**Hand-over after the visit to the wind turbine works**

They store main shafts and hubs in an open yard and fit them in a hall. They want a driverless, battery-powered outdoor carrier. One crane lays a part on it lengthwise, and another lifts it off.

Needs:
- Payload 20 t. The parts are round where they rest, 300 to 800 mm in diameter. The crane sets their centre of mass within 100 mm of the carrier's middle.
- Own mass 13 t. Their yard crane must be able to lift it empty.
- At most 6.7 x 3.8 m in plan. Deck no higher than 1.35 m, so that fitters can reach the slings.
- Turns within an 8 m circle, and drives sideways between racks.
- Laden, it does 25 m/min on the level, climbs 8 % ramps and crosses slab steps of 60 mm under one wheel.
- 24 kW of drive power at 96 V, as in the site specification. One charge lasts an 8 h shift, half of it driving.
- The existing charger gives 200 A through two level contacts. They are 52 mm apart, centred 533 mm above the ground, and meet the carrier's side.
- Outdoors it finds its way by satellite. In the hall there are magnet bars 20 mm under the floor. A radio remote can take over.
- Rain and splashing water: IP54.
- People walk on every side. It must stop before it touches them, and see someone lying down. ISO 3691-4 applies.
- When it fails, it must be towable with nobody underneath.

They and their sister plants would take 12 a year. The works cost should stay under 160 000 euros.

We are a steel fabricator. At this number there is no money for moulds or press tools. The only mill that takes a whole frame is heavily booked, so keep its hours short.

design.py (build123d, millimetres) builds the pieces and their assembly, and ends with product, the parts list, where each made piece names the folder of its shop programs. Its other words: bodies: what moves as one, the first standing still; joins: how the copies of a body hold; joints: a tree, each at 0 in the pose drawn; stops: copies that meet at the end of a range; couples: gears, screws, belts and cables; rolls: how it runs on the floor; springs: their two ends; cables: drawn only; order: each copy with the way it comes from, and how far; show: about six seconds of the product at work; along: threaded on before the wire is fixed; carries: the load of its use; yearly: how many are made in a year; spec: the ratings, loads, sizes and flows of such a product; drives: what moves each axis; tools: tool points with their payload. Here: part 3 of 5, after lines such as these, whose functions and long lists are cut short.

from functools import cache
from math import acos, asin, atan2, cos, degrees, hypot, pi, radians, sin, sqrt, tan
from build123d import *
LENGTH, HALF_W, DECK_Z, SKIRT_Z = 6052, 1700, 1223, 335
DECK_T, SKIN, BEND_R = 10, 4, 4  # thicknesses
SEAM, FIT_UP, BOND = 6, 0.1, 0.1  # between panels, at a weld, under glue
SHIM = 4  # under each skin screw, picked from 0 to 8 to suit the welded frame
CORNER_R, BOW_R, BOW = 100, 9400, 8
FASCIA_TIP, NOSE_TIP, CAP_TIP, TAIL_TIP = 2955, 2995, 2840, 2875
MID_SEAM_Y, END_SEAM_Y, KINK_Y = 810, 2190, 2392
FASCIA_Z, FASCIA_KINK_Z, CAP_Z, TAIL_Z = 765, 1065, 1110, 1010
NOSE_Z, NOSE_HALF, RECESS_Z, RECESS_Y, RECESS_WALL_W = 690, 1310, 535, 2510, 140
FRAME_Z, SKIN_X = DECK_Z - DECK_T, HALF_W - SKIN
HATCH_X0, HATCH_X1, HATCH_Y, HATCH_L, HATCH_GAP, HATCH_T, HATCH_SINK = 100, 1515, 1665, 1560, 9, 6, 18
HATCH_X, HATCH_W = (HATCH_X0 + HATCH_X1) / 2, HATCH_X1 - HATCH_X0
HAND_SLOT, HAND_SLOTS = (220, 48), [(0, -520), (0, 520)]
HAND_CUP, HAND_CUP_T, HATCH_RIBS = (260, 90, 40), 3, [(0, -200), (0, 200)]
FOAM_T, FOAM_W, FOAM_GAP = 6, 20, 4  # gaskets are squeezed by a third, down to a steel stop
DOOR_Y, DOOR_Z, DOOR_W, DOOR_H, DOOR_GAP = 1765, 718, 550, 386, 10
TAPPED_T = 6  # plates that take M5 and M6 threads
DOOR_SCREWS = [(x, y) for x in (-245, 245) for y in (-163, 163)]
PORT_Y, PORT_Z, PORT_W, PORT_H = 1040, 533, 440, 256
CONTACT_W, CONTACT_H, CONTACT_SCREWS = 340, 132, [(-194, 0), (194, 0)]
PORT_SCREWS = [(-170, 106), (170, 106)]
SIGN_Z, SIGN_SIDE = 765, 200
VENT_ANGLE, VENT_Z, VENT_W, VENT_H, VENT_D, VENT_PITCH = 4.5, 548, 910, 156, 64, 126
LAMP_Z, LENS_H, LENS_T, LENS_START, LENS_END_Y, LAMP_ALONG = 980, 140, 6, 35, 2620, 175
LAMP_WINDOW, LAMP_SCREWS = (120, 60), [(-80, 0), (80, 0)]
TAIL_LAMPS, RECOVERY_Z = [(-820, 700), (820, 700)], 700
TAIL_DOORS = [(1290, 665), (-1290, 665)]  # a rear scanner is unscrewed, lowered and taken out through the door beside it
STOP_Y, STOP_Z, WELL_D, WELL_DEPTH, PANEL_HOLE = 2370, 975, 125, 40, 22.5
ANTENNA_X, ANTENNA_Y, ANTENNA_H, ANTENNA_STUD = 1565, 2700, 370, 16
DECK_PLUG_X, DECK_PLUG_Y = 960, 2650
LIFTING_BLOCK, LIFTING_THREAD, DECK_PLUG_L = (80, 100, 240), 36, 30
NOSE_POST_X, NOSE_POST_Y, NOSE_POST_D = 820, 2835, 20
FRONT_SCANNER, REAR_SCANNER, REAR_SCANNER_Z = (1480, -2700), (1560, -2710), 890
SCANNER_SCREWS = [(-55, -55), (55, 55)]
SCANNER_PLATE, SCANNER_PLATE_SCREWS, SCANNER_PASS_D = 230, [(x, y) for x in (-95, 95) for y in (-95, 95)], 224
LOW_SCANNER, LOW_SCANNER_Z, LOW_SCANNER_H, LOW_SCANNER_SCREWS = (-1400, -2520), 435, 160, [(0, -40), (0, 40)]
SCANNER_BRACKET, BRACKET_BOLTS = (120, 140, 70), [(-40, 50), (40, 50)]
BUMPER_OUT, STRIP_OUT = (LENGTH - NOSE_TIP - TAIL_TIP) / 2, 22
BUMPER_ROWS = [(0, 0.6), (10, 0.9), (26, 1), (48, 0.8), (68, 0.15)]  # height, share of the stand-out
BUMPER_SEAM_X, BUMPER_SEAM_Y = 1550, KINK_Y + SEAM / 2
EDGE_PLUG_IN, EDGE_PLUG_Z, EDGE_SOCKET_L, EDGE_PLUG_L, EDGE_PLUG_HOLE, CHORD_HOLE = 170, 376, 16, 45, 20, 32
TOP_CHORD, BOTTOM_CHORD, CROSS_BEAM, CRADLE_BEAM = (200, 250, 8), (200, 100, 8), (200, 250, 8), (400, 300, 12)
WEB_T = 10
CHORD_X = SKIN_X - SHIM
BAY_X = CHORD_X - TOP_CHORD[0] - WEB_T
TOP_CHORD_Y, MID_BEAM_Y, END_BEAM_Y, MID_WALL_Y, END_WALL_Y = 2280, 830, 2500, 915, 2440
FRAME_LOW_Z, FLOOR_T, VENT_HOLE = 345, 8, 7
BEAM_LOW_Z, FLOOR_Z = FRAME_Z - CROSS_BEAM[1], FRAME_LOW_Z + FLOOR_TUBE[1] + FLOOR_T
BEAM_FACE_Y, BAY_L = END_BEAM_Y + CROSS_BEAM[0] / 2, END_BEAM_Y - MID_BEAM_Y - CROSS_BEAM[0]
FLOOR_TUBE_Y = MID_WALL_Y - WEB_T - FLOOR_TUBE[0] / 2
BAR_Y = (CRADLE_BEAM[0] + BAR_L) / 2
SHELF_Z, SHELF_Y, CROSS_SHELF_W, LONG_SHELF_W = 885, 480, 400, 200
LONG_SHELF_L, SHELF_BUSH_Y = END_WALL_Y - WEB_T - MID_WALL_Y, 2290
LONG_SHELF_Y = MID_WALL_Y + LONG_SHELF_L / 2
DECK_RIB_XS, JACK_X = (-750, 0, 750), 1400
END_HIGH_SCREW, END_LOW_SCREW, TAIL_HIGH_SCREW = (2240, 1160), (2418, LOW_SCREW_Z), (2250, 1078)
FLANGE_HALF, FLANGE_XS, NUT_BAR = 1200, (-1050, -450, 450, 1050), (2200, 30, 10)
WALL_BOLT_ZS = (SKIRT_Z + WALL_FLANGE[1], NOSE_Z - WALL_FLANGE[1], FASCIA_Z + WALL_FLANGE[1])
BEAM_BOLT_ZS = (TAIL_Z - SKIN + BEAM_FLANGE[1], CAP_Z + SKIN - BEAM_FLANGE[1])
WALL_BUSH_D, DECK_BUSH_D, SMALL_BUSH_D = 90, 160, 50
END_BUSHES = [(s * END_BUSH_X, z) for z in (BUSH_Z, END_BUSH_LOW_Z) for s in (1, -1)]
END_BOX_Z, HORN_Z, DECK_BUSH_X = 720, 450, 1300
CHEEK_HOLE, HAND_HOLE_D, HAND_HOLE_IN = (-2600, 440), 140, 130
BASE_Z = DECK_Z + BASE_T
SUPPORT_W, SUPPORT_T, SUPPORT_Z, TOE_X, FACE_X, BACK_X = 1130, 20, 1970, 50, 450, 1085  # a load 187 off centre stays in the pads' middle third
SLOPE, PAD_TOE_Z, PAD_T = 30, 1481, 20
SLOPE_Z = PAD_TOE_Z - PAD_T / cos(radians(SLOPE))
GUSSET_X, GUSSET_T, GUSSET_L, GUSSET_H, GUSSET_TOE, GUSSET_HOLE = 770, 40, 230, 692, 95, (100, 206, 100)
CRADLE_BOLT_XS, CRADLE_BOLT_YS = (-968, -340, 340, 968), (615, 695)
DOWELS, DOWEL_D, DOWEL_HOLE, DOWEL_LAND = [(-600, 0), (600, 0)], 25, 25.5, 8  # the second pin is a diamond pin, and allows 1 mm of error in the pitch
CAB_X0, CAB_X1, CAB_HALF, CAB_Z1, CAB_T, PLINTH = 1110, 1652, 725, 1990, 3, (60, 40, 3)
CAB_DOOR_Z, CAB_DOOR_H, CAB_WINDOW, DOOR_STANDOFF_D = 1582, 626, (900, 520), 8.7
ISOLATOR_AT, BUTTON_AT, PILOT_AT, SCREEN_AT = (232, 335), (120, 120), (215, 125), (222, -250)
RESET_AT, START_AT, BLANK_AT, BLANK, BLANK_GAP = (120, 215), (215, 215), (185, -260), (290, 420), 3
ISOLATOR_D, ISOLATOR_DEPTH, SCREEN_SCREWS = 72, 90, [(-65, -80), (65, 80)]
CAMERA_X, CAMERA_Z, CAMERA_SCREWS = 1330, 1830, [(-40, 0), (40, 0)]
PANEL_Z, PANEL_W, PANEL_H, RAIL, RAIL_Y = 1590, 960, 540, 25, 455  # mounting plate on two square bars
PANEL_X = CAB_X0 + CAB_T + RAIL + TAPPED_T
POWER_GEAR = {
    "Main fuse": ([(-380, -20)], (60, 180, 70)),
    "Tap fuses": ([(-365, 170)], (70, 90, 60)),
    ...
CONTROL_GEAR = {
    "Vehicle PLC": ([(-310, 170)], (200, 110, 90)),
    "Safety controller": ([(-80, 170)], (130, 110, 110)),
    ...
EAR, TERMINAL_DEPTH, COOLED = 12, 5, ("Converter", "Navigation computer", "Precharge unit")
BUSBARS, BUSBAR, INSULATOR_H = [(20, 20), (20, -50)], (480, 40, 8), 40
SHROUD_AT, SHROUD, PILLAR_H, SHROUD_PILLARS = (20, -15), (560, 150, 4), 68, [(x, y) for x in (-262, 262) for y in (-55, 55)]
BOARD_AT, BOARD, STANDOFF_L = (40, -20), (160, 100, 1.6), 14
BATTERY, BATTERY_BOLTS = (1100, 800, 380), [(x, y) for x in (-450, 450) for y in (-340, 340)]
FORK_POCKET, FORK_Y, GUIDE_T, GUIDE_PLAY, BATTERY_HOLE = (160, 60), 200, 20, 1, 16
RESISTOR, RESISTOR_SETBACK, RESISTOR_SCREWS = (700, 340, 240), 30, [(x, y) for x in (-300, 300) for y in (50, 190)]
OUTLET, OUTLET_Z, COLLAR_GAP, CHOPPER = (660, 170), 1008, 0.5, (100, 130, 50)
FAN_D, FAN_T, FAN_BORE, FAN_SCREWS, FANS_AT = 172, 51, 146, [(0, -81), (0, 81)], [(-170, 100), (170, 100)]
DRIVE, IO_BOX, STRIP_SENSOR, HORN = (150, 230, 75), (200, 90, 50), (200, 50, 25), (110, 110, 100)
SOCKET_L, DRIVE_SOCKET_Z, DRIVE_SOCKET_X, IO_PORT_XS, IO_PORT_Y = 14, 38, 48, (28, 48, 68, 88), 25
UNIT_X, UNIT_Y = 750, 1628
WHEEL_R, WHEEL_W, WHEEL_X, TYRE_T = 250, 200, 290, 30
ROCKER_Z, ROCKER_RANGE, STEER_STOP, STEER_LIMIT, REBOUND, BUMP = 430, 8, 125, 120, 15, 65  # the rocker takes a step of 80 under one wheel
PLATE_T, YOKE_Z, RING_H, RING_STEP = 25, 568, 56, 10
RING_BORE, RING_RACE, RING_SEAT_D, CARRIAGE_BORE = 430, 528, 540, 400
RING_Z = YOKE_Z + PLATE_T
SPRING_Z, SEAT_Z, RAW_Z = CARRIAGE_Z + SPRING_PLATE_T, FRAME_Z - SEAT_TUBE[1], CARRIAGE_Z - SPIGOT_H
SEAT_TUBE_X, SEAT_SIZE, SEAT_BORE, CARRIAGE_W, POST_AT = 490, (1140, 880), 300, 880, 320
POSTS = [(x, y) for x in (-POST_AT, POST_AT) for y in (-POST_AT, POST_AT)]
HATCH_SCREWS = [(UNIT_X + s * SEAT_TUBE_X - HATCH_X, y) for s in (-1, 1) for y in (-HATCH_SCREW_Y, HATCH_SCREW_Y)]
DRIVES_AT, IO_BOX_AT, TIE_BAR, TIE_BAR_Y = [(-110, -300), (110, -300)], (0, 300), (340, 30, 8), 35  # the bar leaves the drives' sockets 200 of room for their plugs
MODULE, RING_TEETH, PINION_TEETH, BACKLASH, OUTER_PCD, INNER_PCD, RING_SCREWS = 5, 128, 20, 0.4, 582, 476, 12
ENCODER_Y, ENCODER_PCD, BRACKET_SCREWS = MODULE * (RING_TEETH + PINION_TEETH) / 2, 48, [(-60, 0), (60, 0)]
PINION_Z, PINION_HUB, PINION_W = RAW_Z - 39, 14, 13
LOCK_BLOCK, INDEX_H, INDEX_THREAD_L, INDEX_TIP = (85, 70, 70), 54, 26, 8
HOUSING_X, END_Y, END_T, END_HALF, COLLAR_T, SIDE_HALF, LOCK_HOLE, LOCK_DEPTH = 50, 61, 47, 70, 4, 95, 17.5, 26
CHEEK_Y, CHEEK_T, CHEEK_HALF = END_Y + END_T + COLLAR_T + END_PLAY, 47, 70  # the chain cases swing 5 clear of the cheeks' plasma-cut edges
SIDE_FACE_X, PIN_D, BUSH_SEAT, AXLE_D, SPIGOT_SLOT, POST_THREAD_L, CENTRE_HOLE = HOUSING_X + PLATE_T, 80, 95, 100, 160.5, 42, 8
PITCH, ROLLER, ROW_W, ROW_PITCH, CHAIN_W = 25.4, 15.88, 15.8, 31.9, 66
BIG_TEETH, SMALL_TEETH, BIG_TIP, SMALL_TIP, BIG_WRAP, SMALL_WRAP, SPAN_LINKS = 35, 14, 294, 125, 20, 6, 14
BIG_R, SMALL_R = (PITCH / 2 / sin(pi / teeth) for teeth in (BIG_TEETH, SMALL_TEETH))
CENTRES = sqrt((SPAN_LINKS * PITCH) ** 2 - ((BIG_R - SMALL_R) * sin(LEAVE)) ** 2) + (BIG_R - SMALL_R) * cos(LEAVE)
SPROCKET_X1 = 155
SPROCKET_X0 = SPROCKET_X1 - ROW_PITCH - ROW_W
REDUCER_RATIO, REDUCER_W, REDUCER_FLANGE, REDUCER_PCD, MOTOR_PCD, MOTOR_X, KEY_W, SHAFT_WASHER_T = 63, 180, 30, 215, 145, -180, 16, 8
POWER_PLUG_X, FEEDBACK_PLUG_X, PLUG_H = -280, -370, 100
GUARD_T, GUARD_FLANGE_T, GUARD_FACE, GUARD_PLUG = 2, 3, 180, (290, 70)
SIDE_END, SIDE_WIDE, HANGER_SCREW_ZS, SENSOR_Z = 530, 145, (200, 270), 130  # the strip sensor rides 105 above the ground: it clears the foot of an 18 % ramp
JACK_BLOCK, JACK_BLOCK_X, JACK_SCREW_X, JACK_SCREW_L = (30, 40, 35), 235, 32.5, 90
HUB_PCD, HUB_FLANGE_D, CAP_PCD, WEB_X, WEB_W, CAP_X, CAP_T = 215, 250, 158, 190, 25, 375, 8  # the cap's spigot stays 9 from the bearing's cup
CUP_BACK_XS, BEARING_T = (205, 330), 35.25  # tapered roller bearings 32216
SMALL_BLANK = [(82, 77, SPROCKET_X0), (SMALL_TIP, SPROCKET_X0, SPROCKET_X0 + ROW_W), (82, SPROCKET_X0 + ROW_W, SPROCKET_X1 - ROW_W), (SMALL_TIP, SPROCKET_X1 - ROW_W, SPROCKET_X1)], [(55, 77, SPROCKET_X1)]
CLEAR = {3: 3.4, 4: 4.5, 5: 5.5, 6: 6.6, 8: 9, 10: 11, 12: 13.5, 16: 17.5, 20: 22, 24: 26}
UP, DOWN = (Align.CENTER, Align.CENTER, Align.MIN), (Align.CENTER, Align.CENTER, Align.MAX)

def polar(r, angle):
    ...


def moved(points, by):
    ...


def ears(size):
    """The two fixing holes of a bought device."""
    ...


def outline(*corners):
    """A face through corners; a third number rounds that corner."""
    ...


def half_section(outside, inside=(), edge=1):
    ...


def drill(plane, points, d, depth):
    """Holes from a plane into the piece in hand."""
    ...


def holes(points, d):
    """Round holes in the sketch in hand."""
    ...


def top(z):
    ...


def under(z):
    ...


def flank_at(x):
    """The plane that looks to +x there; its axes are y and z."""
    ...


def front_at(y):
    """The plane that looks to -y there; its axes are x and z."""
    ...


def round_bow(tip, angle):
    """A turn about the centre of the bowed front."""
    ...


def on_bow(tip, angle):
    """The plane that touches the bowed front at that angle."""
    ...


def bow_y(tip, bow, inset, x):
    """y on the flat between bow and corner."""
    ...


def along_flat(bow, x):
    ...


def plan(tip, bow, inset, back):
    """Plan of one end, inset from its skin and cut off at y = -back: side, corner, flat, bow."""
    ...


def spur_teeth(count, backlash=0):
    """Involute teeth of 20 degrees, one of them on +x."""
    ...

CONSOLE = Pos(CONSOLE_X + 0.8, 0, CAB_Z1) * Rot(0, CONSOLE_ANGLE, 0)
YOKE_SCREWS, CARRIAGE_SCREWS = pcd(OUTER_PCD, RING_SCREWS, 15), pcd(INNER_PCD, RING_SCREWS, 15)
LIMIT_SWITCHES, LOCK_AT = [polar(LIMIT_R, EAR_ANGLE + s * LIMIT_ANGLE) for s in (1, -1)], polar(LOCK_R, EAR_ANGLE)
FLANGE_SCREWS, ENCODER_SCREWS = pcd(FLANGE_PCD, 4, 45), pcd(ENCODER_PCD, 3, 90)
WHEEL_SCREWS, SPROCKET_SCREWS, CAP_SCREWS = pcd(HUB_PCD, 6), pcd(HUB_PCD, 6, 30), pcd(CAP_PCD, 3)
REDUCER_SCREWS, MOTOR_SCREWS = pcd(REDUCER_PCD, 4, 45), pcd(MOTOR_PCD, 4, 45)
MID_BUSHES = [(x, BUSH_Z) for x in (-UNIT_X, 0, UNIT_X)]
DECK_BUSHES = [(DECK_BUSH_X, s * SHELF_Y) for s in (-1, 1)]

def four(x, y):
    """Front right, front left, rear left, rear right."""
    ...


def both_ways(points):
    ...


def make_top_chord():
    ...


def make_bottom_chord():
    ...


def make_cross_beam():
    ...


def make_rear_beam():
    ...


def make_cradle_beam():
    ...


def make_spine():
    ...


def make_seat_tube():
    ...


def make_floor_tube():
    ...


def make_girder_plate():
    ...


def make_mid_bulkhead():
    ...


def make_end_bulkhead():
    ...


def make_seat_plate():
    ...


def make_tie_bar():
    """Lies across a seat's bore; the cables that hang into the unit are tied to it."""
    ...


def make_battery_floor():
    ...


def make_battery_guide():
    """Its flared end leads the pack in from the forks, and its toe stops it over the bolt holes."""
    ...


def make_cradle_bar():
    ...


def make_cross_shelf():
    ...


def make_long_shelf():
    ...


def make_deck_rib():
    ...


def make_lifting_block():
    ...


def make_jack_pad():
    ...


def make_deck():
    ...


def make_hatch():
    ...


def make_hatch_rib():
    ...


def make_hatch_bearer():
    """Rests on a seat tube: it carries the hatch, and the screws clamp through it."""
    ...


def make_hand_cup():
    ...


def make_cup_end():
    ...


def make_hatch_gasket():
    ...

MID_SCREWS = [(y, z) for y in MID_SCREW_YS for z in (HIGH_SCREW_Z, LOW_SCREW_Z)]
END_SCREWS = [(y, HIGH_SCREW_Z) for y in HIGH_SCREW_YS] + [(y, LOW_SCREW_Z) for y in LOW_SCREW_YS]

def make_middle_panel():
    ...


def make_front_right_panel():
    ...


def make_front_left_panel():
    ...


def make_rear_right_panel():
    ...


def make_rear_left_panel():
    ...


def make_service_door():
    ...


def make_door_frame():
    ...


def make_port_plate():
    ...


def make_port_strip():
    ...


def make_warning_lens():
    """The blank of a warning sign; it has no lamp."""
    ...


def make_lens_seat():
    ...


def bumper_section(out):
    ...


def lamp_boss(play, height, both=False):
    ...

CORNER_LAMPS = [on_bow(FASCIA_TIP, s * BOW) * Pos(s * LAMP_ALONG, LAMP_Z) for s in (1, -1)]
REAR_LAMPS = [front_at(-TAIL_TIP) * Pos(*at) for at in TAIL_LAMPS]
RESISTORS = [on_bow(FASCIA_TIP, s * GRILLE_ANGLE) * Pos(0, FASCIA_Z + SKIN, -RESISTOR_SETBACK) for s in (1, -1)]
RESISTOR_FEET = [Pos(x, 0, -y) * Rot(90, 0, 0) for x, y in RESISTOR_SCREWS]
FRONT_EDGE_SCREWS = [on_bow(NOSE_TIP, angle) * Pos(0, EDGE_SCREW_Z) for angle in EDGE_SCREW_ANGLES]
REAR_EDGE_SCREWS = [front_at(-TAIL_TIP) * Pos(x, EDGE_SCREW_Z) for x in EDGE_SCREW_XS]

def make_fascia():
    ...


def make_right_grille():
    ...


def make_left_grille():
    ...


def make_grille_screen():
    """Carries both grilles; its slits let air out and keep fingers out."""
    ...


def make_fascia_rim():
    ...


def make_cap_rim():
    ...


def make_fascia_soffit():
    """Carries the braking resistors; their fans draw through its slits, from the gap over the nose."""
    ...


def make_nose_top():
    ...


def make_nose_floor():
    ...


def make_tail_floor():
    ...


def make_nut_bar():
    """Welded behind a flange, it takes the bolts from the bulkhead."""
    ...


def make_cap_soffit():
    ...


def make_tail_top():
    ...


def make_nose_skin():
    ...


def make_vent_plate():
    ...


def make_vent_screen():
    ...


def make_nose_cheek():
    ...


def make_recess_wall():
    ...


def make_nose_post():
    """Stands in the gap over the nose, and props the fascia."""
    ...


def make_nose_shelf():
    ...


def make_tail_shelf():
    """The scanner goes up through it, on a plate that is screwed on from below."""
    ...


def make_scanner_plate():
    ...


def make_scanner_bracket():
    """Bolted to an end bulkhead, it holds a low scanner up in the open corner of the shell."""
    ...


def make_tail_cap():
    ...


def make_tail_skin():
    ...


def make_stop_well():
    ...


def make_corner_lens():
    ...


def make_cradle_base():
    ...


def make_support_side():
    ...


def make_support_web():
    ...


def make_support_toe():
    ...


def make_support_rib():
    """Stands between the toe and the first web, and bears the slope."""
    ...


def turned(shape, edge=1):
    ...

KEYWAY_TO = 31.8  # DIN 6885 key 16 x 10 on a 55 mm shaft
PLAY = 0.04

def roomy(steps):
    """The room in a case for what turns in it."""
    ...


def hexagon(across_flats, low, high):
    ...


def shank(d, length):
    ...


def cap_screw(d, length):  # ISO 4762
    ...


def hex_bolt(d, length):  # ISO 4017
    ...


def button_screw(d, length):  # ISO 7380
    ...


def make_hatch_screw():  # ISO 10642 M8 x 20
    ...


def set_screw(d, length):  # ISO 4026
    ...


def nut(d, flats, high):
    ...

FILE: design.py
def sleeve(bore, d, high, edge=0):
    return turned(([(d, 0, high)], [(bore, 0, high)] if bore else []), edge)


def make_diamond_pin():
    """A round shank; the head locates along y only."""
    r, land = DOWEL_D / 2, DOWEL_LAND / 2
    with BuildPart() as piece:
        add(sleeve(0, DOWEL_D, 50, 2.5))
        for s in (1, -1):
            extrude(top(CRADLE_BEAM[2] + DECK_T) * outline((s * land, r), (s * (r - 3), 0), (s * land, -r), (s * 2 * r, -r), (s * 2 * r, r)), 50, dir=(0, 0, 1), mode=Mode.SUBTRACT)
    return piece.part


def make_cable_bush(d, wall):
    return turned(([(d + 3, -wall - 2, -wall), (d, -wall, 0), (d + 12, 0, 3)], [(d - 8, -wall - 2, 3)]), 0.5)


def make_guard_plug():
    return turned(([(SMALL_BUSH_D + 3, -GUARD_T - 2, -GUARD_T), (SMALL_BUSH_D, -GUARD_T, 0), (SMALL_BUSH_D + 12, 0, 3)], [(SMALL_BUSH_D - 8, -GUARD_T - 2, 0), (0, 0, 3)]), 0.5)


def make_guard_seal():
    """A V-ring, its lip bent back against the chain guard."""
    r = HUB_FLANGE_D / 2
    with BuildPart() as piece:
        revolve(Plane.XZ * outline((r, 2.5), (r + 5, 0), (r + 6.5, 0), (r + 2.5, 3.5), (r + 6.5, 3.5), (r + 6.5, 8), (r, 8)))
    return piece.part


LOCKNUT_H = 14


def make_locknut():  # KMK 15
    with BuildPart() as piece:
        add(sleeve(75, 98, LOCKNUT_H, 1))
        with PolarLocations(49, 4):
            Box(7, 8, 2 * LOCKNUT_H, mode=Mode.SUBTRACT)
    return piece.part


def make_cap_seal():
    with BuildPart() as piece:
        Torus((135 + 2.5) / 2, 2.5 / 2)
    return piece.part


def make_grease_nipple():  # DIN 71412 A M8
    with BuildPart() as piece:
        revolve(Plane.XZ * outline(*shank(8, 8), (4, 0), (2.3, 3), (2.3, 5.5), (3.25, 7.5), (2.3, 10), (0, 10)))
        add(hexagon(9, 0, 3))
    return piece.part


def make_bearing_cup():
    with BuildPart() as piece:
        revolve(Plane.XZ * outline((69, 0), (70, 1), (70, 28), (66.5, 28), (58.5, 0)))
    return piece.part


def make_bearing_cone():
    """Inner ring, rollers and cage, on the cup's axis and zero."""
    with BuildPart() as piece:
        revolve(Plane.XZ * outline((40, 2.25), (52, 2.25), (59.35, 3), (66.49, 28), (64.5, 29), (65.5, 34), (55, 34), (55, BEARING_T), (42, BEARING_T), (40, BEARING_T - 2)))
    return piece.part


def make_wheel_centre():
    rim_r, near, far = WHEEL_R - TYRE_T, WHEEL_X - WHEEL_W / 2, WHEEL_X + WHEEL_W / 2
    with BuildPart() as piece:
        revolve(Plane.XZ * outline((90, WEB_X + 1), (91, WEB_X), (140, WEB_X), (rim_r - 20, WHEEL_X - 17), (rim_r - 20, near), (rim_r, near), (rim_r, far), (rim_r - 20, far), (rim_r - 20, WHEEL_X + 17), (130, WEB_X + WEB_W), (90, WEB_X + WEB_W)))
        drill(top(WEB_X + WEB_W), WHEEL_SCREWS, CLEAR[16], WEB_W)
    return piece.part


def make_tyre():
    near, far = WHEEL_X - WHEEL_W / 2, WHEEL_X + WHEEL_W / 2
    with BuildPart() as piece:
        revolve(Plane.XZ * outline((WHEEL_R - TYRE_T, near), (WHEEL_R, near, 10), (WHEEL_R, far, 10), (WHEEL_R - TYRE_T, far)))
    return piece.part


def make_chain():
    big = [Vector(polar(BIG_R, 180 + 360 * (i - BIG_WRAP / 2) / BIG_TEETH)) for i in range(BIG_WRAP + 1)]
    small = [Vector(CENTRES, 0) + Vector(polar(SMALL_R, 360 * (i - SMALL_WRAP / 2) / SMALL_TEETH)) for i in range(SMALL_WRAP + 1)]
    span = lambda a, b: [a + (b - a) * (i / SPAN_LINKS) for i in range(1, SPAN_LINKS)]
    pins = big + span(big[-1], small[0]) + small + span(small[-1], big[0])
    middle, room = (SPROCKET_X0 + SPROCKET_X1) / 2, 17
    with BuildSketch() as plates:
        path = [tuple(p)[:2] for p in pins]
        offset(outline(*path), 10)
        add(offset(outline(*path), -10, mode=Mode.PRIVATE), mode=Mode.SUBTRACT)
    with BuildPart() as piece:
        for low, high in ((-CHAIN_W, -ROW_PITCH - room), (room - ROW_PITCH, ROW_PITCH - room), (ROW_PITCH + room, CHAIN_W)):
            extrude(top(middle + low / 2) * plates.sketch, (high - low) / 2, dir=(0, 0, 1))
        with Locations(top(middle)), Locations(*pins):
            Cylinder(ROLLER / 2, CHAIN_W + 2)
    return piece.part


REDUCER_OUTPUT = [(120, -60, 30), (70, 30, SMALL_BLANK[0][0][1])]
REDUCER_INPUT = [(50, MOTOR_X + 8, -120), (70, -120, -90), (50, -90, -30)]
MOTOR_ROTOR = [(20, -430, -385), (90, -385, -375), (30, -375, -350), (70, -350, -215), (30, -215, MOTOR_X + 6)]


def make_reducer_case():
    with BuildPart() as piece:
        with BuildSketch(top(HOUSING_X)):
            RectangleRounded(REDUCER_W, REDUCER_W, 4)
            holes(REDUCER_SCREWS, CLEAR[12])
        extrude(amount=-REDUCER_FLANGE)
        revolve(half_section([(176, -120, HOUSING_X - REDUCER_FLANGE), (160, HOUSING_X - REDUCER_FLANGE, SIDE_FACE_X - 1)], edge=0))
        with BuildSketch(top(MOTOR_X)):
            RectangleRounded(140, 140, 15)
        extrude(amount=60)
        drill(under(MOTOR_X), [(0, 0)], 110, 8)
        drill(under(MOTOR_X), MOTOR_SCREWS, 8, 22)
        revolve(half_section(roomy(REDUCER_INPUT[:2] + [(50, -90, -60)] + REDUCER_OUTPUT), edge=0), mode=Mode.SUBTRACT)
    return piece.part


def make_reducer_output():
    with BuildPart() as piece:
        revolve(half_section(REDUCER_OUTPUT + [(54.99, REDUCER_OUTPUT[-1][2], SPROCKET_X1 - 2)], edge=0.4))
        with BuildSketch(flank_at(0)), Locations((0, SPROCKET_X1 - 40)):
            SlotOverall(70, KEY_W - 0.02, rotation=90)
        extrude(amount=KEYWAY_TO - 0.3)
        drill(top(SPROCKET_X1 - 2), [(0, 0)], 20, 42)
        drill(under(REDUCER_OUTPUT[0][1]), [(0, 0)], 50 + PLAY, 30 + PLAY)
    return piece.part


def make_reducer_input():
    with BuildPart() as piece:
        revolve(half_section(REDUCER_INPUT, edge=0))
        drill(under(REDUCER_INPUT[0][1]), [(0, 0)], 24, 46)
        with Locations(top(REDUCER_INPUT[0][1])):
            Box(15.3, 8, 46, align=(Align.MIN, Align.CENTER, Align.MIN), mode=Mode.SUBTRACT)
    return piece.part


def make_motor_case():
    """Stator, brake and encoder housing, with the power and feedback sockets."""
    with BuildPart() as piece:
        with BuildSketch(top(MOTOR_X)):
            RectangleRounded(130, 130, 12)
            holes(MOTOR_SCREWS, CLEAR[8])
        extrude(amount=-12)
        with BuildSketch(top(MOTOR_X - 12)) as body:
            Rectangle(130, 130)
            chamfer(body.vertices(), 41)
        extrude(amount=-210)
        revolve(half_section([(118, -450, -400), (109.96, -400, MOTOR_X + 5)], edge=0))
        for x, d in ((POWER_PLUG_X, 30), (FEEDBACK_PLUG_X, 22)):
            with Locations(Pos(0, 0, x) * Rot(-90, 0, 0)):
                Cylinder(d / 2, PLUG_H, align=UP)
        revolve(half_section(roomy(MOTOR_ROTOR), edge=0), mode=Mode.SUBTRACT)
    return piece.part


def make_motor_rotor():
    with BuildPart() as piece:
        revolve(half_section([(20, -429.9, -385)] + MOTOR_ROTOR[1:] + [(24, MOTOR_X + 6, MOTOR_X + 52)], edge=0))
        with BuildSketch(flank_at(0)), Locations((0, MOTOR_X + 30)):  # DIN 6885 key 8 x 7
            SlotOverall(40, 8, rotation=90)
        extrude(amount=15)
    return piece.part


RING_INNER = [(RING_RACE, RING_STEP, 20), (544, 20, 36), (RING_RACE, 36, RING_H)]


def make_ring_inner():
    with BuildPart() as piece:
        revolve(half_section(RING_INNER, [(RING_BORE, RING_STEP, RING_H)], 0))
        drill(top(RING_H), CARRIAGE_SCREWS, 16, 34)
    return piece.part


def make_ring_outer():
    with BuildPart() as piece:
        extrude(spur_teeth(RING_TEETH), RING_H - RING_STEP, dir=(0, 0, 1))
        revolve(half_section(roomy([(RING_RACE, 0, 20)] + RING_INNER[1:]), edge=0), mode=Mode.SUBTRACT)
        drill(under(0), YOKE_SCREWS, 16, 34)
    return piece.part


ENCODER_SHAFT = [(9.99, -40, 5), (30, 5, 15)]


def make_encoder_case():
    with BuildPart() as piece:
        revolve(half_section([(36, -10, 0), (58, 0, 62), (16, 62, 78)], edge=0.5))
        revolve(half_section(roomy(ENCODER_SHAFT + [(10, 15, 16)]), edge=0), mode=Mode.SUBTRACT)
        drill(under(0), [(x, -y) for x, y in ENCODER_SCREWS], 4, 10)
    return piece.part


def make_encoder_shaft():
    with BuildPart() as piece:
        revolve(half_section(ENCODER_SHAFT, edge=0))
        with Locations((4.5, 0, ENCODER_SHAFT[0][1])):
            Box(2, 10, 20, align=(Align.MIN, Align.CENTER, Align.MIN), mode=Mode.SUBTRACT)
    return piece.part


SWITCH_L = SPRING_Z - RING_Z - 4


def make_limit_switch():
    with BuildPart() as piece:
        revolve(half_section([(18, -SWITCH_L, 12), (12, 12, 26)], edge=0.5))
        add(hexagon(24, 0, 5))
    return piece.part


def make_index_bolt():
    """Its spring holds the tip out until the knob is pulled."""
    with BuildPart() as piece:
        revolve(half_section([(INDEX_TIP, -INDEX_THREAD_L - INDEX_TIP, -INDEX_THREAD_L), (16, -INDEX_THREAD_L, 8), (18, 8, 26), (31, 26, 38)], edge=0.5))
        add(hexagon(19, 0, 8))
    return piece.part


def device(size, fins=0, terminals=0):
    """An enclosed unit on a foot with two ears, with cooling fins or rows of terminal screws on its face."""
    w, h, depth = size
    with BuildPart() as piece:
        with BuildSketch():
            RectangleRounded(w + 4 * EAR, min(h - 10, 40), 5)
            holes(ears(size), CLEAR[5])
        extrude(amount=4)
        with BuildSketch():
            RectangleRounded(w, h, 4)
        extrude(amount=depth)
        if fins:
            with Locations(top(depth)), GridLocations((w - 16) / fins, 0, fins, 1):
                Box((w - 16) / fins / 2, h - 30, 16, mode=Mode.SUBTRACT)
        if terminals:
            drill(top(depth), [((i + 0.5) * w / terminals - w / 2, s * (h / 2 - 12)) for i in range(terminals) for s in (-1, 1)], min(12, w / terminals / 2), TERMINAL_DEPTH)
    return piece.part


def socket(place, d):
    """A round socket with the key that clocks its plug."""
    with Locations(place):
        Cylinder(d / 2, SOCKET_L, align=UP)
        with Locations((0, d / 2)):
            Box(3, 3, SOCKET_L, align=UP)


DRIVE_IN = Pos(0, -DRIVE[1] / 2, DRIVE_SOCKET_Z) * Rot(90, 0, 0)
DRIVE_FEEDBACK, DRIVE_OUT, DRIVE_SIGNAL = (Pos(i * DRIVE_SOCKET_X, DRIVE[1] / 2, DRIVE_SOCKET_Z) * Rot(-90, 0, 0) for i in (-1, 0, 1))


def make_servo_drive():
    with BuildPart() as piece:
        add(device(DRIVE, fins=10))
        for place, d in ((DRIVE_IN, 34), (DRIVE_OUT, 30), (DRIVE_FEEDBACK, 22), (DRIVE_SIGNAL, 16)):
            socket(place, d)
    return piece.part


def make_io_box():
    with BuildPart() as piece:
        add(device(IO_BOX))
        socket(top(IO_BOX[2]), 26)
        for x, y in both_ways([(x, s * IO_PORT_Y) for x in IO_PORT_XS for s in (-1, 1)]):
            socket(Pos(x, y, IO_BOX[2]), 14)
    return piece.part


BATTERY_POLES, POLE_Z, POLE_L = (-180, -60, 60, 180), 250, 30


def make_battery():
    """Its steel tray has two fork pockets and an eye to draw it out by."""
    with BuildPart() as piece:
        with BuildSketch():
            RectangleRounded(*BATTERY[:2], 20)
        extrude(amount=BATTERY[2])
        with Locations((0, -FORK_Y, 6), (0, FORK_Y, 6)):
            Box(BATTERY[0], *FORK_POCKET, align=UP, mode=Mode.SUBTRACT)
        with BuildSketch(top(30)), Locations((BATTERY[0] / 2, 0)):
            SlotOverall(140, 70)
            holes([(35, 0)], 30)
        extrude(amount=15)
        drill(under(0), BATTERY_BOLTS, 12, 22)
        with Locations(flank_at(BATTERY[0] / 2)), Locations(*[(y, POLE_Z) for y in BATTERY_POLES]):
            Cylinder(22, POLE_L, align=UP)
        with Locations(Rot(0, 0, 180) * flank_at(BATTERY[0] / 2) * Pos(0, POLE_Z)):
            Cylinder(12, POLE_L, align=UP)
    return piece.part


RESISTOR_BACK, RESISTOR_WALL = top(-RESISTOR[2]) * Rot(0, 180, 0), 14


def make_braking_resistor():
    """Grids in an air duct, with the chopper on its back between the fans. Its collar reaches to the grille's screen."""
    w, h, depth = RESISTOR
    outlet, screen_r = (0, OUTLET_Z - FASCIA_Z - SKIN), BOW_R - 2 * SKIN - FIT_UP - COLLAR_GAP
    with BuildPart() as piece:
        with BuildSketch(), Locations(outlet):
            RectangleRounded(OUTLET[0] + 8, OUTLET[1] + 8, 12)
        extrude(amount=RESISTOR_SETBACK)
        with Locations(Pos(0, 0, RESISTOR_SETBACK - BOW_R) * Rot(-90, 0, 0)):
            Cylinder(screen_r, h, align=UP, mode=Mode.INTERSECT)
        Box(w, h, depth, align=(Align.CENTER, Align.MIN, Align.MAX))
        with Locations((0, h / 2, -depth / 2)):
            Box(*[size - 2 * RESISTOR_WALL for size in RESISTOR], mode=Mode.SUBTRACT)
            with GridLocations(50, 0, 13, 1):
                Box(2, h, depth / 2)
        with BuildSketch(top(-RESISTOR_WALL)), Locations(outlet):
            RectangleRounded(*OUTLET, 8)
        extrude(amount=RESISTOR_WALL + RESISTOR_SETBACK, mode=Mode.SUBTRACT)
        with Locations(RESISTOR_BACK * Pos(0, FANS_AT[0][1])):
            Box(*CHOPPER, align=UP)
        drill(RESISTOR_BACK, FANS_AT, FAN_BORE, RESISTOR_WALL)
        drill(RESISTOR_BACK, [p for at in FANS_AT for p in moved(FAN_SCREWS, at)], 4, RESISTOR_WALL)
        for foot in RESISTOR_FEET:
            drill(foot, [(0, 0)], 8, RESISTOR_WALL)
    return piece.part


def make_fan():
    """Frame, hub, blades and finger guard."""
    with BuildPart() as piece:
        with BuildSketch():
            Circle(FAN_D / 2)
            holes([(0, 0)], FAN_BORE)
            holes(FAN_SCREWS, CLEAR[4])
            Circle(30)
        extrude(amount=FAN_T)
        with PolarLocations(48, 5), Locations(top(FAN_T / 2 - 3) * Rot(40, 0, 0)):
            Box(44, 40, 2)
        with BuildSketch(top(FAN_T)):
            for r in (62, 51, 40):
                Circle(r + 1)
                Circle(r - 1, mode=Mode.SUBTRACT)
            with PolarLocations(0, 2, 45, 180):
                Rectangle(FAN_BORE + 4, 3)
        extrude(amount=-2)
    return piece.part


def make_charge_block():
    """Two level bars. The carrier is charged empty, when they stand at the charger's height."""
    with BuildPart() as piece:
        with BuildSketch():
            RectangleRounded(PORT_W - 24, CONTACT_H + 20, 10)
            holes(CONTACT_SCREWS, 6)
        extrude(amount=-50)
        with BuildSketch():
            RectangleRounded(CONTACT_W - 24, CONTACT_H - 24, 8)
        extrude(amount=-22, mode=Mode.SUBTRACT)
        with Locations((0, -26, -22), (0, 26, -22)):
            Box(CONTACT_W - 50, 30, 10, align=UP)
    return piece.part


NECK = [(22, -20, 0)]  # M22 x 1.5, for a 22.5 mm panel hole

def make_stop_button():
    with BuildPart() as piece:
        revolve(Plane.XZ * outline((0, -20), (11, -20), (11, 0), (22, 0), (22, 8), (14, 8), (14, 18), (33, 18), (33, 36, 10), (0, 36)))
    return piece.part


def make_pilot_lamp():
    return turned((NECK + [(30, 0, 7)], []))


def make_push_button():
    return turned((NECK + [(30, 0, 6), (22, 6, 8)], []))


def make_recovery_socket():
    """With its screw cap on."""
    return turned((NECK + [(34, 0, 4), (30, 4, 24)], []))


def make_isolator():
    with BuildPart() as piece:
        revolve(half_section([(ISOLATOR_D, -ISOLATOR_DEPTH, 0), (96, 0, 22), (66, 22, 42)], edge=2))
        with BuildSketch(top(42)):
            SlotOverall(92, 24)
        extrude(amount=28)
    return piece.part


def make_door_pull():
    with BuildPart() as piece:
        with BuildSketch():
            RectangleRounded(36, 160, 8)
        extrude(amount=6)
        with BuildSketch(top(6)):
            RectangleRounded(22, 140, 5)
        extrude(amount=-4, mode=Mode.SUBTRACT)
        revolve(half_section(NECK))
    return piece.part


CONTACT_BLOCK = (40, 34, 44)


def make_contact_block():
    """Screws onto the neck of a button or lamp, behind the panel."""
    with BuildPart() as piece:
        Box(*CONTACT_BLOCK, align=DOWN)
        fillet(piece.edges().filter_by(Axis.Z), 4)
        drill(top(0), [(0, 0)], 22, 22)
    return piece.part


def make_stop_contacts():
    """A sealed housing with a plug; it screws onto the button's neck, on a gasket."""
    with BuildPart() as piece:
        revolve(half_section([(14, -CONTACT_BLOCK[2], -34), (56, -34, 0)], edge=1.5))
        drill(top(0), [(0, 0)], 22, 22)
    return piece.part


def make_touch_screen():
    with BuildPart() as piece:
        with BuildSketch():
            RectangleRounded(170, 205, 8)
        extrude(amount=22)
        with Locations(top(22)):
            Box(120, 160, 4, mode=Mode.SUBTRACT)
        Cylinder(20, 20, align=DOWN)
        drill(under(0), [(x, -y) for x, y in SCREEN_SCREWS], 5, 12)
    return piece.part


def make_camera():
    with BuildPart() as piece:
        Cylinder(68, 10, align=UP)
        Cylinder(10, 18, align=DOWN)
        with BuildSketch(top(10)):
            RectangleRounded(104, 116, 10)
        extrude(amount=52)
        drill(top(62), four(27, 32), 28, 12)
        drill(top(62), [(0, 0)], 22, 6)
        drill(under(0), CAMERA_SCREWS, 6, 14)
    return piece.part


def make_lamp():
    with BuildPart() as piece:
        with BuildSketch():
            RectangleRounded(190, 84, 12)
            holes(LAMP_SCREWS, 6)
        extrude(amount=-30)
        add(lamp_boss(2, SKIN - 0.5))
    return piece.part


SCANNER_PLUG = 12


def make_scanner():
    with BuildPart() as piece:
        with BuildSketch():
            RegularPolygon(100, 8, major_radius=False, rotation=22.5)
        extrude(amount=105)
        chamfer(piece.edges().group_by(Axis.Z)[-1], 14)
        revolve(Plane.XZ * outline((0, 105), (78, 105), (78, 118), (62, 122), (70, 200), (72, 200), (72, 215, 6), (0, 215)))
        Cylinder(10, SCANNER_PLUG, align=DOWN)
        drill(under(0), [(x, -y) for x, y in SCANNER_SCREWS], 8, 18)
    return piece.part


def make_low_scanner():
    with BuildPart() as piece:
        with BuildSketch():
            RectangleRounded(110, 110, 15)
        extrude(amount=110)
        revolve(Plane.XZ * outline((0, 110), (42, 110), (48, LOW_SCANNER_H - 6), (50, LOW_SCANNER_H - 6), (50, LOW_SCANNER_H, 3), (0, LOW_SCANNER_H)))
        Cylinder(10, SCANNER_PLUG, align=DOWN)
        drill(under(0), LOW_SCANNER_SCREWS, 8, 18)
    return piece.part


def make_antenna():
    """Its plastic foot holds the helix for the satellites; the rod above is the radio's."""
    with BuildPart() as piece:
        revolve(Plane.XZ * outline((0, -ANTENNA_STUD), (5, -ANTENNA_STUD), (5, 0), (22, 0), (22, 14), (13, 30), (7, 100), (4, 104), (4, 138), (11, 144), (11, 160), (4, 166), (3.5, ANTENNA_H - 28), (8, ANTENNA_H - 22), (8, ANTENNA_H, 5), (0, ANTENNA_H)))
    return piece.part


def safety_edge(tip, bow, screws):
    """A rubber contact edge on its rail, laid along one end."""
    section = Pos(0, -tip, SKIRT_Z) * Rot(0, 0, -90) * Plane.XZ.location * bumper_section(BUMPER_OUT)
    with BuildPart() as piece:
        if bow:
            revolve(round_bow(tip, -bow) * section, Axis((0, BOW_R - tip, 0), (0, 0, 1)), 2 * bow)
        for s in (1, -1):
            extrude(round_bow(tip, s * bow) * section, along_flat(bow, BUMPER_SEAM_X), dir=(s * cos(radians(bow)), sin(radians(bow)), 0))
        for plane in screws:
            drill(plane * Rot(180, 0, 0), [(0, 0)], 6, 16)
    return piece.part


def edge_sockets(span):
    return [Pos(0, s * (span / 2 - EDGE_PLUG_IN), EDGE_PLUG_Z - SKIRT_Z) * Rot(0, -90, 0) for s in (-1, 1)]


def side_edge(span):
    """A slim contact edge with sealed ends, along a side panel from seam to seam."""
    with BuildPart() as piece:
        extrude(Plane.XZ * bumper_section(STRIP_OUT), (span - SEAM) / 2, both=True)
        with Locations(*edge_sockets(span)):
            Cylinder(6, EDGE_SOCKET_L, align=UP)
    return piece.part


MID_SPAN, LONG_SPAN = 2 * MID_SEAM_Y, KINK_Y - MID_SEAM_Y


def make_middle_strip():
    return side_edge(MID_SPAN)


def make_long_strip():
    return side_edge(LONG_SPAN)


def make_edge_plug():  # IEC 61076-2-101 M12, A-coded
    return turned(([(15, 0, 16), (13, 16, 36), (9, 36, EDGE_PLUG_L)], [(12, 0, EDGE_SOCKET_L - SKIN + 1), (0, EDGE_SOCKET_L - SKIN + 1, EDGE_PLUG_L)]), 0.5)


def bumper_corner(tip, bow, side):
    """A soft foam bumper with a switch in it; it leads an end's contact edge round into the side's."""
    seam = on_bow(tip, bow) * Pos(along_flat(bow, BUMPER_SEAM_X) + SEAM, 0)
    with BuildPart() as piece:
        for z, share in BUMPER_ROWS:
            out, x = BUMPER_OUT * share, HALF_W + STRIP_OUT * share
            a, b = ((seam * Pos(0, 0, depth)).position for depth in (-20, out))
            corners = [(a.X, a.Y), (b.X, b.Y), (x, bow_y(tip, bow, -out, x), CORNER_R + 30 * share), (x, -BUMPER_SEAM_Y), (a.X, -BUMPER_SEAM_Y)]
            with BuildSketch(top(z)):
                add(outline(*corners))
        loft()
        extrude(plan(tip, bow, -BOND, END_SEAM_Y), 100, both=True, mode=Mode.SUBTRACT)
        if side < 0:
            mirror(about=Plane.YZ, mode=Mode.REPLACE)
    return piece.part


def make_front_right_corner():
    return bumper_corner(NOSE_TIP, BOW, 1)


def make_front_left_corner():
    return bumper_corner(NOSE_TIP, BOW, -1)


def make_rear_left_corner():
    return bumper_corner(TAIL_TIP, 0, 1)


def make_rear_right_corner():
    return bumper_corner(TAIL_TIP, 0, -1)


def make_insulator():
    with BuildPart() as piece:
        revolve(half_section([(6, -8, 0), (32, 0, 8), (40, 8, INSULATOR_H - 8), (32, INSULATOR_H - 8, INSULATOR_H)], edge=0.5))
        drill(top(INSULATOR_H), [(0, 0)], 6, 15)
    return piece.part


def make_shroud_pillar():
    with BuildPart() as piece:
        revolve(half_section([(6, -8, 0), (16, 0, PILLAR_H)], edge=0.5))
        drill(top(PILLAR_H), [(0, 0)], 6, 15)
    return piece.part


# ---------------------------------------------------------------- places


def each(bases, *locations):
    return [base * location for base in bases for location in locations]


def spots(bases, points, z=0, flip=False):
    return [base * Pos(x, y, 0) * (under(z) if flip else top(z)) for base in bases for x, y in points]


def copies(piece, places):
    return [place * piece for place in places]


HERE, TURN, OVER, ACROSS = Location(), Rot(0, 0, 180), Rot(0, 180, 0), Rot(0, 0, 90)
BOTH, FRONT, REAR = [HERE, TURN], [HERE], [TURN]  # also the right and the left side
UNITS = [Pos(x, y, 0) * (TURN if y < 0 else HERE) for x, y in four(UNIT_X, UNIT_Y)]
CARRIAGES = [Pos(x, y, 0) * (TURN if x < 0 else HERE) for x, y in four(UNIT_X, UNIT_Y)]  # spring plate and yoke plate turn their lock to the service door
HALVES = each(UNITS, *BOTH)
WHEELS = each(HALVES, Pos(0, 0, WHEEL_R) * flank_at(0))  # z runs outward along the axle
GEARMOTORS = each(WHEELS, Pos(CENTRES, 0, 0))
ROCKERS = each(HALVES, Pos(0, 0, ROCKER_Z) * front_at(0))  # z runs outward along the pin
KEEPERS = each(ROCKERS[::2], top(CHEEK_Y + CHEEK_T))
GUIDES = spots(UNITS, POSTS)
LOCKS = spots(CARRIAGES, [LOCK_AT], SPRING_Z)
ENCODERS = spots(CARRIAGES, [(0, ENCODER_Y)], RAW_Z - SKIN)
PINIONS = each(spots(CARRIAGES, [(0, ENCODER_Y)], PINION_Z), Rot(0, 0, 180 / PINION_TEETH))
JACKS = each(WHEELS, Pos(0, 0, JACK_SCREW_X) * Rot(0, -90, 0))
HATCHES = [Pos(x, y, DECK_Z) * (TURN if x < 0 else HERE) for x, y in four(HATCH_X, HATCH_Y)]
HAND_CUPS = spots(HATCHES, HAND_SLOTS, -HATCH_T)
SIDES = each(BOTH, flank_at(SKIN_X))
DOORS = spots(SIDES, [(-DOOR_Y, DOOR_Z), (DOOR_Y, DOOR_Z)]) + spots(each(REAR, front_at(SKIN - TAIL_TIP)), TAIL_DOORS)
MIDDLE_STRIPS = each(BOTH, Pos(HALF_W, 0, SKIRT_Z))
LONG_STRIPS = spots(BOTH, [(HALF_W, s * (MID_SEAM_Y + KINK_Y) / 2) for s in (-1, 1)], SKIRT_Z)
EDGE_PLUGS = each(each(MIDDLE_STRIPS, *edge_sockets(MID_SPAN)) + each(LONG_STRIPS, *edge_sockets(LONG_SPAN)), top(SKIN))
RECOVERY = each(REAR, front_at(-TAIL_TIP) * Pos(0, RECOVERY_Z))
PORT, SIGN = spots(SIDES[:1], [(PORT_Y, PORT_Z)]), spots(SIDES[:1], [(PORT_Y, SIGN_Z)])
WELLS = each(BOTH, *[Pos(s * SKIN_X, -STOP_Y, STOP_Z) * Rot(0, s * 90, 0) for s in (1, -1)])
SCANNERS = spots(FRONT, both_ways([FRONT_SCANNER])[::-1], RECESS_Z) + spots(REAR, both_ways([REAR_SCANNER])[::-1], REAR_SCANNER_Z)
LOW_SCANNERS = spots(BOTH, [LOW_SCANNER], LOW_SCANNER_Z, flip=True)
LAMPS = each(CORNER_LAMPS + each(REAR, *REAR_LAMPS), top(-SKIN))
END_WALLS = each(BOTH, front_at(WEB_T - END_WALL_Y))
BOLT_ROWS = spots(END_WALLS[:1], [(0, z) for z in WALL_BOLT_ZS], flip=True) + spots(END_WALLS[1:], [(0, WALL_BOLT_ZS[0])], flip=True)
END_BOXES = each(END_WALLS, Pos(0, END_BOX_Z) * OVER)
HORNS = each(END_WALLS, Pos(0, HORN_Z) * OVER)
HANGERS = each(UNITS, front_at(SIDE_END))
STRIP_SENSORS = each(HANGERS, Pos(0, SENSOR_Z, -TAPPED_T) * OVER)
NIPPLES = each(ROCKERS, flank_at(END_HALF) * Pos(0, END_Y + END_T / 2))
SLOPES = each(BOTH, Pos(TOE_X, 0, SLOPE_Z) * Rot(0, -SLOPE, 0))
CONSOLES = each(BOTH, CONSOLE)
JAMBS = each(BOTH, flank_at(CAB_X1 - CAB_T) * Pos(0, CAB_DOOR_Z))
CAB_DOORS = each(JAMBS, top(FOAM_GAP))
POWER, CONTROL = ([side * flank_at(PANEL_X) * Pos(0, PANEL_Z)] for side in BOTH)
BARS = spots(POWER, BUSBARS, INSULATOR_H)
BOARD_PLACE = spots(CONTROL, [BOARD_AT], STANDOFF_L - TAPPED_T)
FANS = spots(each(RESISTORS, RESISTOR_BACK), FANS_AT)
SHROUD_PLACE = spots(POWER, [SHROUD_AT], PILLAR_H)
BLANK_PLACE = spots(CONSOLES[:1], [BLANK_AT], -CAB_T)
DRIVES, UNIT_BOXES = spots(UNITS, DRIVES_AT, SEAT_Z), spots(UNITS, [IO_BOX_AT], SEAT_Z)


def gear(name):
    """The copies of one device in a cabinet."""
    plate, table = (POWER, POWER_GEAR) if name in POWER_GEAR else (CONTROL, CONTROL_GEAR)
    places, size = table[name]
    return copies(device(size, fins=10) if name in COOLED else device(size, terminals=max(size[0] // 35, 1)), spots(plate, places))


def end_screws(ends, points):
    """Through both sides of an end skin into the chords."""
    return [end * Pos(s * HALF_W, -y, z) * Rot(0, s * 90, 0) for end in ends for s in (1, -1) for y, z in points]


PANEL_SCREW_PLACES = spots(SIDES, MID_SCREWS + both_ways(END_SCREWS), SKIN)
END_SCREW_PLACES = end_screws(BOTH, [END_HIGH_SCREW, TAIL_HIGH_SCREW, END_LOW_SCREW])

if __name__ == "__main__":
    assembly = Compound(children=[
        *copies(make_girder_plate(), each(BOTH, flank_at(BAY_X))),  # Girder plate
        *copies(make_top_chord(), each(BOTH, Pos(CHORD_X - TOP_CHORD[0] / 2, 0, FRAME_Z))),  # Top chord
        *copies(make_bottom_chord(), each(BOTH, Pos(CHORD_X - BOTTOM_CHORD[0] / 2, 0, FRAME_LOW_Z + BOTTOM_CHORD[1]))),  # Bottom chord
        *copies(make_cross_beam(), [Pos(0, y, FRAME_Z) * ACROSS for y in (-MID_BEAM_Y, MID_BEAM_Y, -END_BEAM_Y)]),  # Cross beam
        Pos(0, END_BEAM_Y, FRAME_Z) * ACROSS * make_rear_beam(),  # Rear beam-1
        Pos(0, 0, FRAME_Z) * ACROSS * make_cradle_beam(),  # Cradle beam-1
        *copies(make_floor_tube(), [Pos(0, y, FLOOR_Z - FLOOR_T) * ACROSS for y in (-FLOOR_TUBE_Y, FLOOR_TUBE_Y, 0)]),  # Floor tube
        Pos(0, 0, FLOOR_Z) * make_battery_floor(),  # Battery floor-1
        *copies(make_battery_guide(), each([top(FLOOR_Z + GUIDE_T / 2)], HERE, under(0))),  # Battery guide
        *copies(make_mid_bulkhead(), each(BOTH, front_at(WEB_T - MID_WALL_Y))),  # Mid bulkhead
        *copies(make_end_bulkhead(), END_WALLS),  # End bulkhead
        *copies(make_spine(), each(BOTH, Pos(0, -HATCH_Y, FRAME_Z))),  # Spine
        *copies(make_seat_tube(), [Pos(x + s * SEAT_TUBE_X, y, FRAME_Z) for x, y in four(UNIT_X, HATCH_Y) for s in (-1, 1)]),  # Seat tube
        *copies(make_seat_plate(), each(UNITS, top(SEAT_Z))),  # Seat plate
        *copies(make_tie_bar(), each(UNITS, top(SEAT_Z) * front_at(TIE_BAR_Y))),  # Tie bar
        *copies(make_cradle_bar(), spots(BOTH, [(x, BAR_Y) for x in CRADLE_BOLT_XS], FRAME_Z)),  # Cradle bar
        *copies(make_cross_shelf(), each(BOTH, Pos(0, -SHELF_Y, SHELF_Z) * ACROSS)),  # Cross shelf
        *copies(make_long_shelf(), each(BOTH, Pos(0, -LONG_SHELF_Y, SHELF_Z))),  # Long shelf
        *copies(make_deck_rib(), each(BOTH, *[Pos(x, -BEAM_FACE_Y, FRAME_Z) * TURN * flank_at(0) for x in DECK_RIB_XS])),  # Deck rib
        *copies(make_lifting_block(), spots(FRONT, four(DECK_PLUG_X, DECK_PLUG_Y), FRAME_Z)),  # Lifting block
        *copies(make_jack_pad(), spots(FRONT, four(JACK_X, FLOOR_TUBE_Y), FRAME_LOW_Z)),  # Jack pad
        Pos(0, 0, FRAME_Z) * make_deck(),  # Deck-1
        *copies(set_screw(LIFTING_THREAD, DECK_PLUG_L), spots(FRONT, four(DECK_PLUG_X, DECK_PLUG_Y), DECK_Z)),  # Deck plug
        *copies(make_cable_bush(WALL_BUSH_D, WEB_T), spots(each(BOTH, front_at(WEB_T - MID_WALL_Y) * OVER), MID_BUSHES) + spots(END_WALLS, END_BUSHES, WEB_T)),  # Wall bush
        *copies(make_cable_bush(DECK_BUSH_D, DECK_T), spots(BOTH, DECK_BUSHES, DECK_Z)),  # Deck bush
        *copies(make_cable_bush(SMALL_BUSH_D, SKIN), spots(BOTH, [(0, -SHELF_BUSH_Y)], SHELF_Z) + [Pos(s * NOSE_HALF, *CHEEK_HOLE) * Rot(0, -s * 90, 0) for s in (1, -1)]),  # Sheet bush
        *copies(make_hatch(), HATCHES),  # Hatch
        *copies(make_hatch_rib(), spots(HATCHES, HATCH_RIBS, -HATCH_T)),  # Hatch rib
        *copies(make_hatch_bearer(), spots(HATCHES, [(x, 0) for x, _ in HATCH_SCREWS[::2]], -HATCH_T)),  # Hatch bearer
        *copies(make_hand_cup(), HAND_CUPS),  # Hand cup
        *copies(make_cup_end(), each(each(HAND_CUPS, *BOTH), flank_at(HAND_CUP[0] / 2))),  # Cup end
        *copies(make_hatch_gasket(), each(HATCHES, top(-DECK_T))),  # Hatch gasket
        *copies(make_hatch_screw(), spots(HATCHES, HATCH_SCREWS, -0.04)),  # Hatch screw
        *copies(make_middle_panel(), BOTH),  # Middle panel
        HERE * make_front_right_panel(),  # Front right panel-1
        HERE * make_rear_right_panel(),  # Rear right panel-1
        TURN * make_rear_left_panel(),  # Rear left panel-1
        TURN * make_front_left_panel(),  # Front left panel-1
        *copies(button_screw(8, 20), PANEL_SCREW_PLACES),  # Panel screw
        *copies(sleeve(CLEAR[8], 30, SHIM), each(PANEL_SCREW_PLACES + END_SCREW_PLACES, top(-SKIN - SHIM))),  # Shim
        *copies(make_door_frame(), DOORS),  # Door frame
        *copies(make_service_door(), DOORS),  # Service door
        *copies(button_screw(6, 10), spots(DOORS, DOOR_SCREWS, SKIN)),  # Door screw
        *copies(make_port_plate(), PORT),  # Port plate
        *copies(make_port_strip(), PORT),  # Port strip
        *copies(button_screw(6, 10), spots(PORT, CONTACT_SCREWS + PORT_SCREWS, SKIN)),  # Port screw
        *copies(make_charge_block(), PORT),  # Charge block
        *copies(make_lens_seat(), SIGN),  # Lens seat
        *copies(make_warning_lens(), SIGN),  # Warning lens
        *copies(make_middle_strip(), MIDDLE_STRIPS),  # Middle strip
        *copies(make_long_strip(), LONG_STRIPS),  # Long strip
        *copies(make_edge_plug(), EDGE_PLUGS),  # Edge plug
        HERE * make_fascia(),  # Fascia-1
        Pos(0, 0, FRAME_Z) * make_fascia_rim(),  # Fascia rim-1
        Pos(0, 0, FASCIA_Z) * make_fascia_soffit(),  # Fascia soffit-1
        HERE * make_grille_screen(),  # Grille screen-1
        HERE * make_right_grille(),  # Right grille-1
        HERE * make_left_grille(),  # Left grille-1
        *copies(make_corner_lens(), each([top(LAMP_Z)], HERE, OVER)),  # Corner lens
        *copies(make_lamp(), LAMPS),  # Lamp
        *copies(button_screw(6, 25), spots(LAMPS[:2], LAMP_SCREWS, SKIN + LENS_T) + spots(LAMPS[2:], LAMP_SCREWS, SKIN)),  # Lamp screw
        HERE * make_nose_skin(),  # Nose skin-1
        Pos(0, 0, NOSE_Z) * OVER * make_nose_top(),  # Nose top-1
        Pos(0, 0, SKIRT_Z) * make_nose_floor(),  # Nose floor-1
        *copies(make_nose_cheek(), [flank_at(s * (NOSE_HALF + SKIN / 2)) for s in (1, -1)]),  # Nose cheek
        *copies(make_nose_shelf(), each([top(RECESS_Z - SKIN / 2)], HERE, OVER)),  # Nose shelf
        *copies(make_recess_wall(), spots([front_at(SKIN / 2 - RECESS_Y)], [(s * (SKIN_X - FIT_UP - RECESS_WALL_W / 2), RECESS_Z) for s in (1, -1)])),  # Recess wall
        *copies(make_nose_post(), spots(FRONT, both_ways([(NOSE_POST_X, -NOSE_POST_Y)]), NOSE_Z)),  # Nose post
        *copies(make_vent_screen(), [round_bow(NOSE_TIP, s * VENT_ANGLE) for s in (1, -1)]),  # Vent screen
        *copies(make_vent_plate(), [round_bow(NOSE_TIP, s * VENT_ANGLE) for s in (1, -1)]),  # Vent plate
        TURN * make_tail_cap(),  # Tail cap-1
        TURN * Pos(0, 0, FRAME_Z) * make_cap_rim(),  # Cap rim-1
        TURN * Pos(0, 0, CAP_Z + SKIN) * OVER * make_cap_soffit(),  # Cap soffit-1
        TURN * make_tail_skin(),  # Tail skin-1
        TURN * Pos(0, 0, TAIL_Z - SKIN) * make_tail_top(),  # Tail top-1
        TURN * Pos(0, 0, SKIRT_Z) * make_tail_floor(),  # Tail floor-1
        *copies(make_tail_shelf(), each([TURN * top(REAR_SCANNER_Z + TAPPED_T / 2)], HERE, OVER)),  # Tail shelf
        *copies(make_scanner_plate(), SCANNERS[2:]),  # Scanner plate
        *copies(button_screw(6, 10), spots(SCANNERS[2:], SCANNER_PLATE_SCREWS, -SKIN, flip=True)),  # Shelf screw
        *copies(make_recovery_socket(), RECOVERY),  # Recovery socket
        *copies(nut(22, 27, 6), each(RECOVERY, under(-SKIN))),  # Socket nut
        *copies(make_nut_bar(), each(BOLT_ROWS, top(-WEB_T - SKIN))),  # Nut bar
        *copies(hex_bolt(10, 25), spots(BOLT_ROWS, [(x, 0) for x in FLANGE_XS])),  # Wall bolt
        *copies(button_screw(8, 16), spots([TURN * front_at(-BEAM_FACE_Y)], [(x, z) for z in BEAM_BOLT_ZS for x in FLANGE_XS], SKIN)),  # Beam screw
        *copies(button_screw(8, 20), END_SCREW_PLACES),  # End screw
        *copies(make_stop_well(), WELLS),  # Stop well
        *copies(make_stop_button(), each(WELLS, top(SKIN - WELL_DEPTH)) + spots(CONSOLES, [BUTTON_AT])),  # Stop button
        *copies(make_stop_contacts(), each(WELLS, top(-WELL_DEPTH)) + spots(CONSOLES, [BUTTON_AT], -CAB_T)),  # Stop contacts
        *copies(make_scanner(), SCANNERS),  # Scanner
        *copies(button_screw(8, 16), spots(SCANNERS, SCANNER_SCREWS, -SKIN, flip=True)),  # Scanner screw
        *copies(make_low_scanner(), LOW_SCANNERS),  # Low scanner
        *copies(button_screw(8, 16), spots(LOW_SCANNERS, LOW_SCANNER_SCREWS, -TAPPED_T, flip=True)),  # Low scanner screw
        *copies(make_scanner_bracket(), each(BOTH, Pos(LOW_SCANNER[0], -END_WALL_Y, LOW_SCANNER_Z))),  # Scanner bracket
        *copies(cap_screw(6, 16), spots(END_WALLS, moved(BRACKET_BOLTS, (LOW_SCANNER[0], LOW_SCANNER_Z)), flip=True)),  # Bracket bolt
        *copies(make_antenna(), spots(FRONT, four(ANTENNA_X, ANTENNA_Y), DECK_Z)),  # Antenna
        HERE * safety_edge(NOSE_TIP, BOW, FRONT_EDGE_SCREWS),  # Front safety edge-1
        TURN * safety_edge(TAIL_TIP, 0, REAR_EDGE_SCREWS),  # Rear safety edge-1
        *copies(button_screw(6, 16), each(FRONT_EDGE_SCREWS + each(REAR, *REAR_EDGE_SCREWS), under(-SKIN))),  # Edge screw
        Pos(0, 0, SKIRT_Z) * make_front_right_corner(),  # Front right corner-1
        Pos(0, 0, SKIRT_Z) * make_front_left_corner(),  # Front left corner-1
        TURN * Pos(0, 0, SKIRT_Z) * make_rear_left_corner(),  # Rear left corner-1
        TURN * Pos(0, 0, SKIRT_Z) * make_rear_right_corner(),  # Rear right corner-1
        *copies(device(HORN, fins=6), HORNS),  # Horn
        Pos(0, 0, DECK_Z) * make_cradle_base(),  # Cradle base-1
        *copies(make_support_side(), each(BOTH, *[front_at(s * (SUPPORT_W - SUPPORT_T) / 2) for s in (-1, 1)])),  # Support side
        *copies(make_support_web(), each(BOTH, *[Pos(x, 0, BASE_Z) * Rot(0, -90, 0) for x in (FACE_X, GUSSET_X - SUPPORT_T / 2, BACK_X - SUPPORT_T)])),  # Support web
        *copies(make_support_toe(), each(BOTH, Pos(TOE_X, 0, BASE_Z) * Rot(0, -90, 0))),  # Support toe
        *copies(make_support_rib(), each(BOTH, *[front_at(s * (SUPPORT_W - SUPPORT_T) / 6) for s in (-1, 1)])),  # Support rib
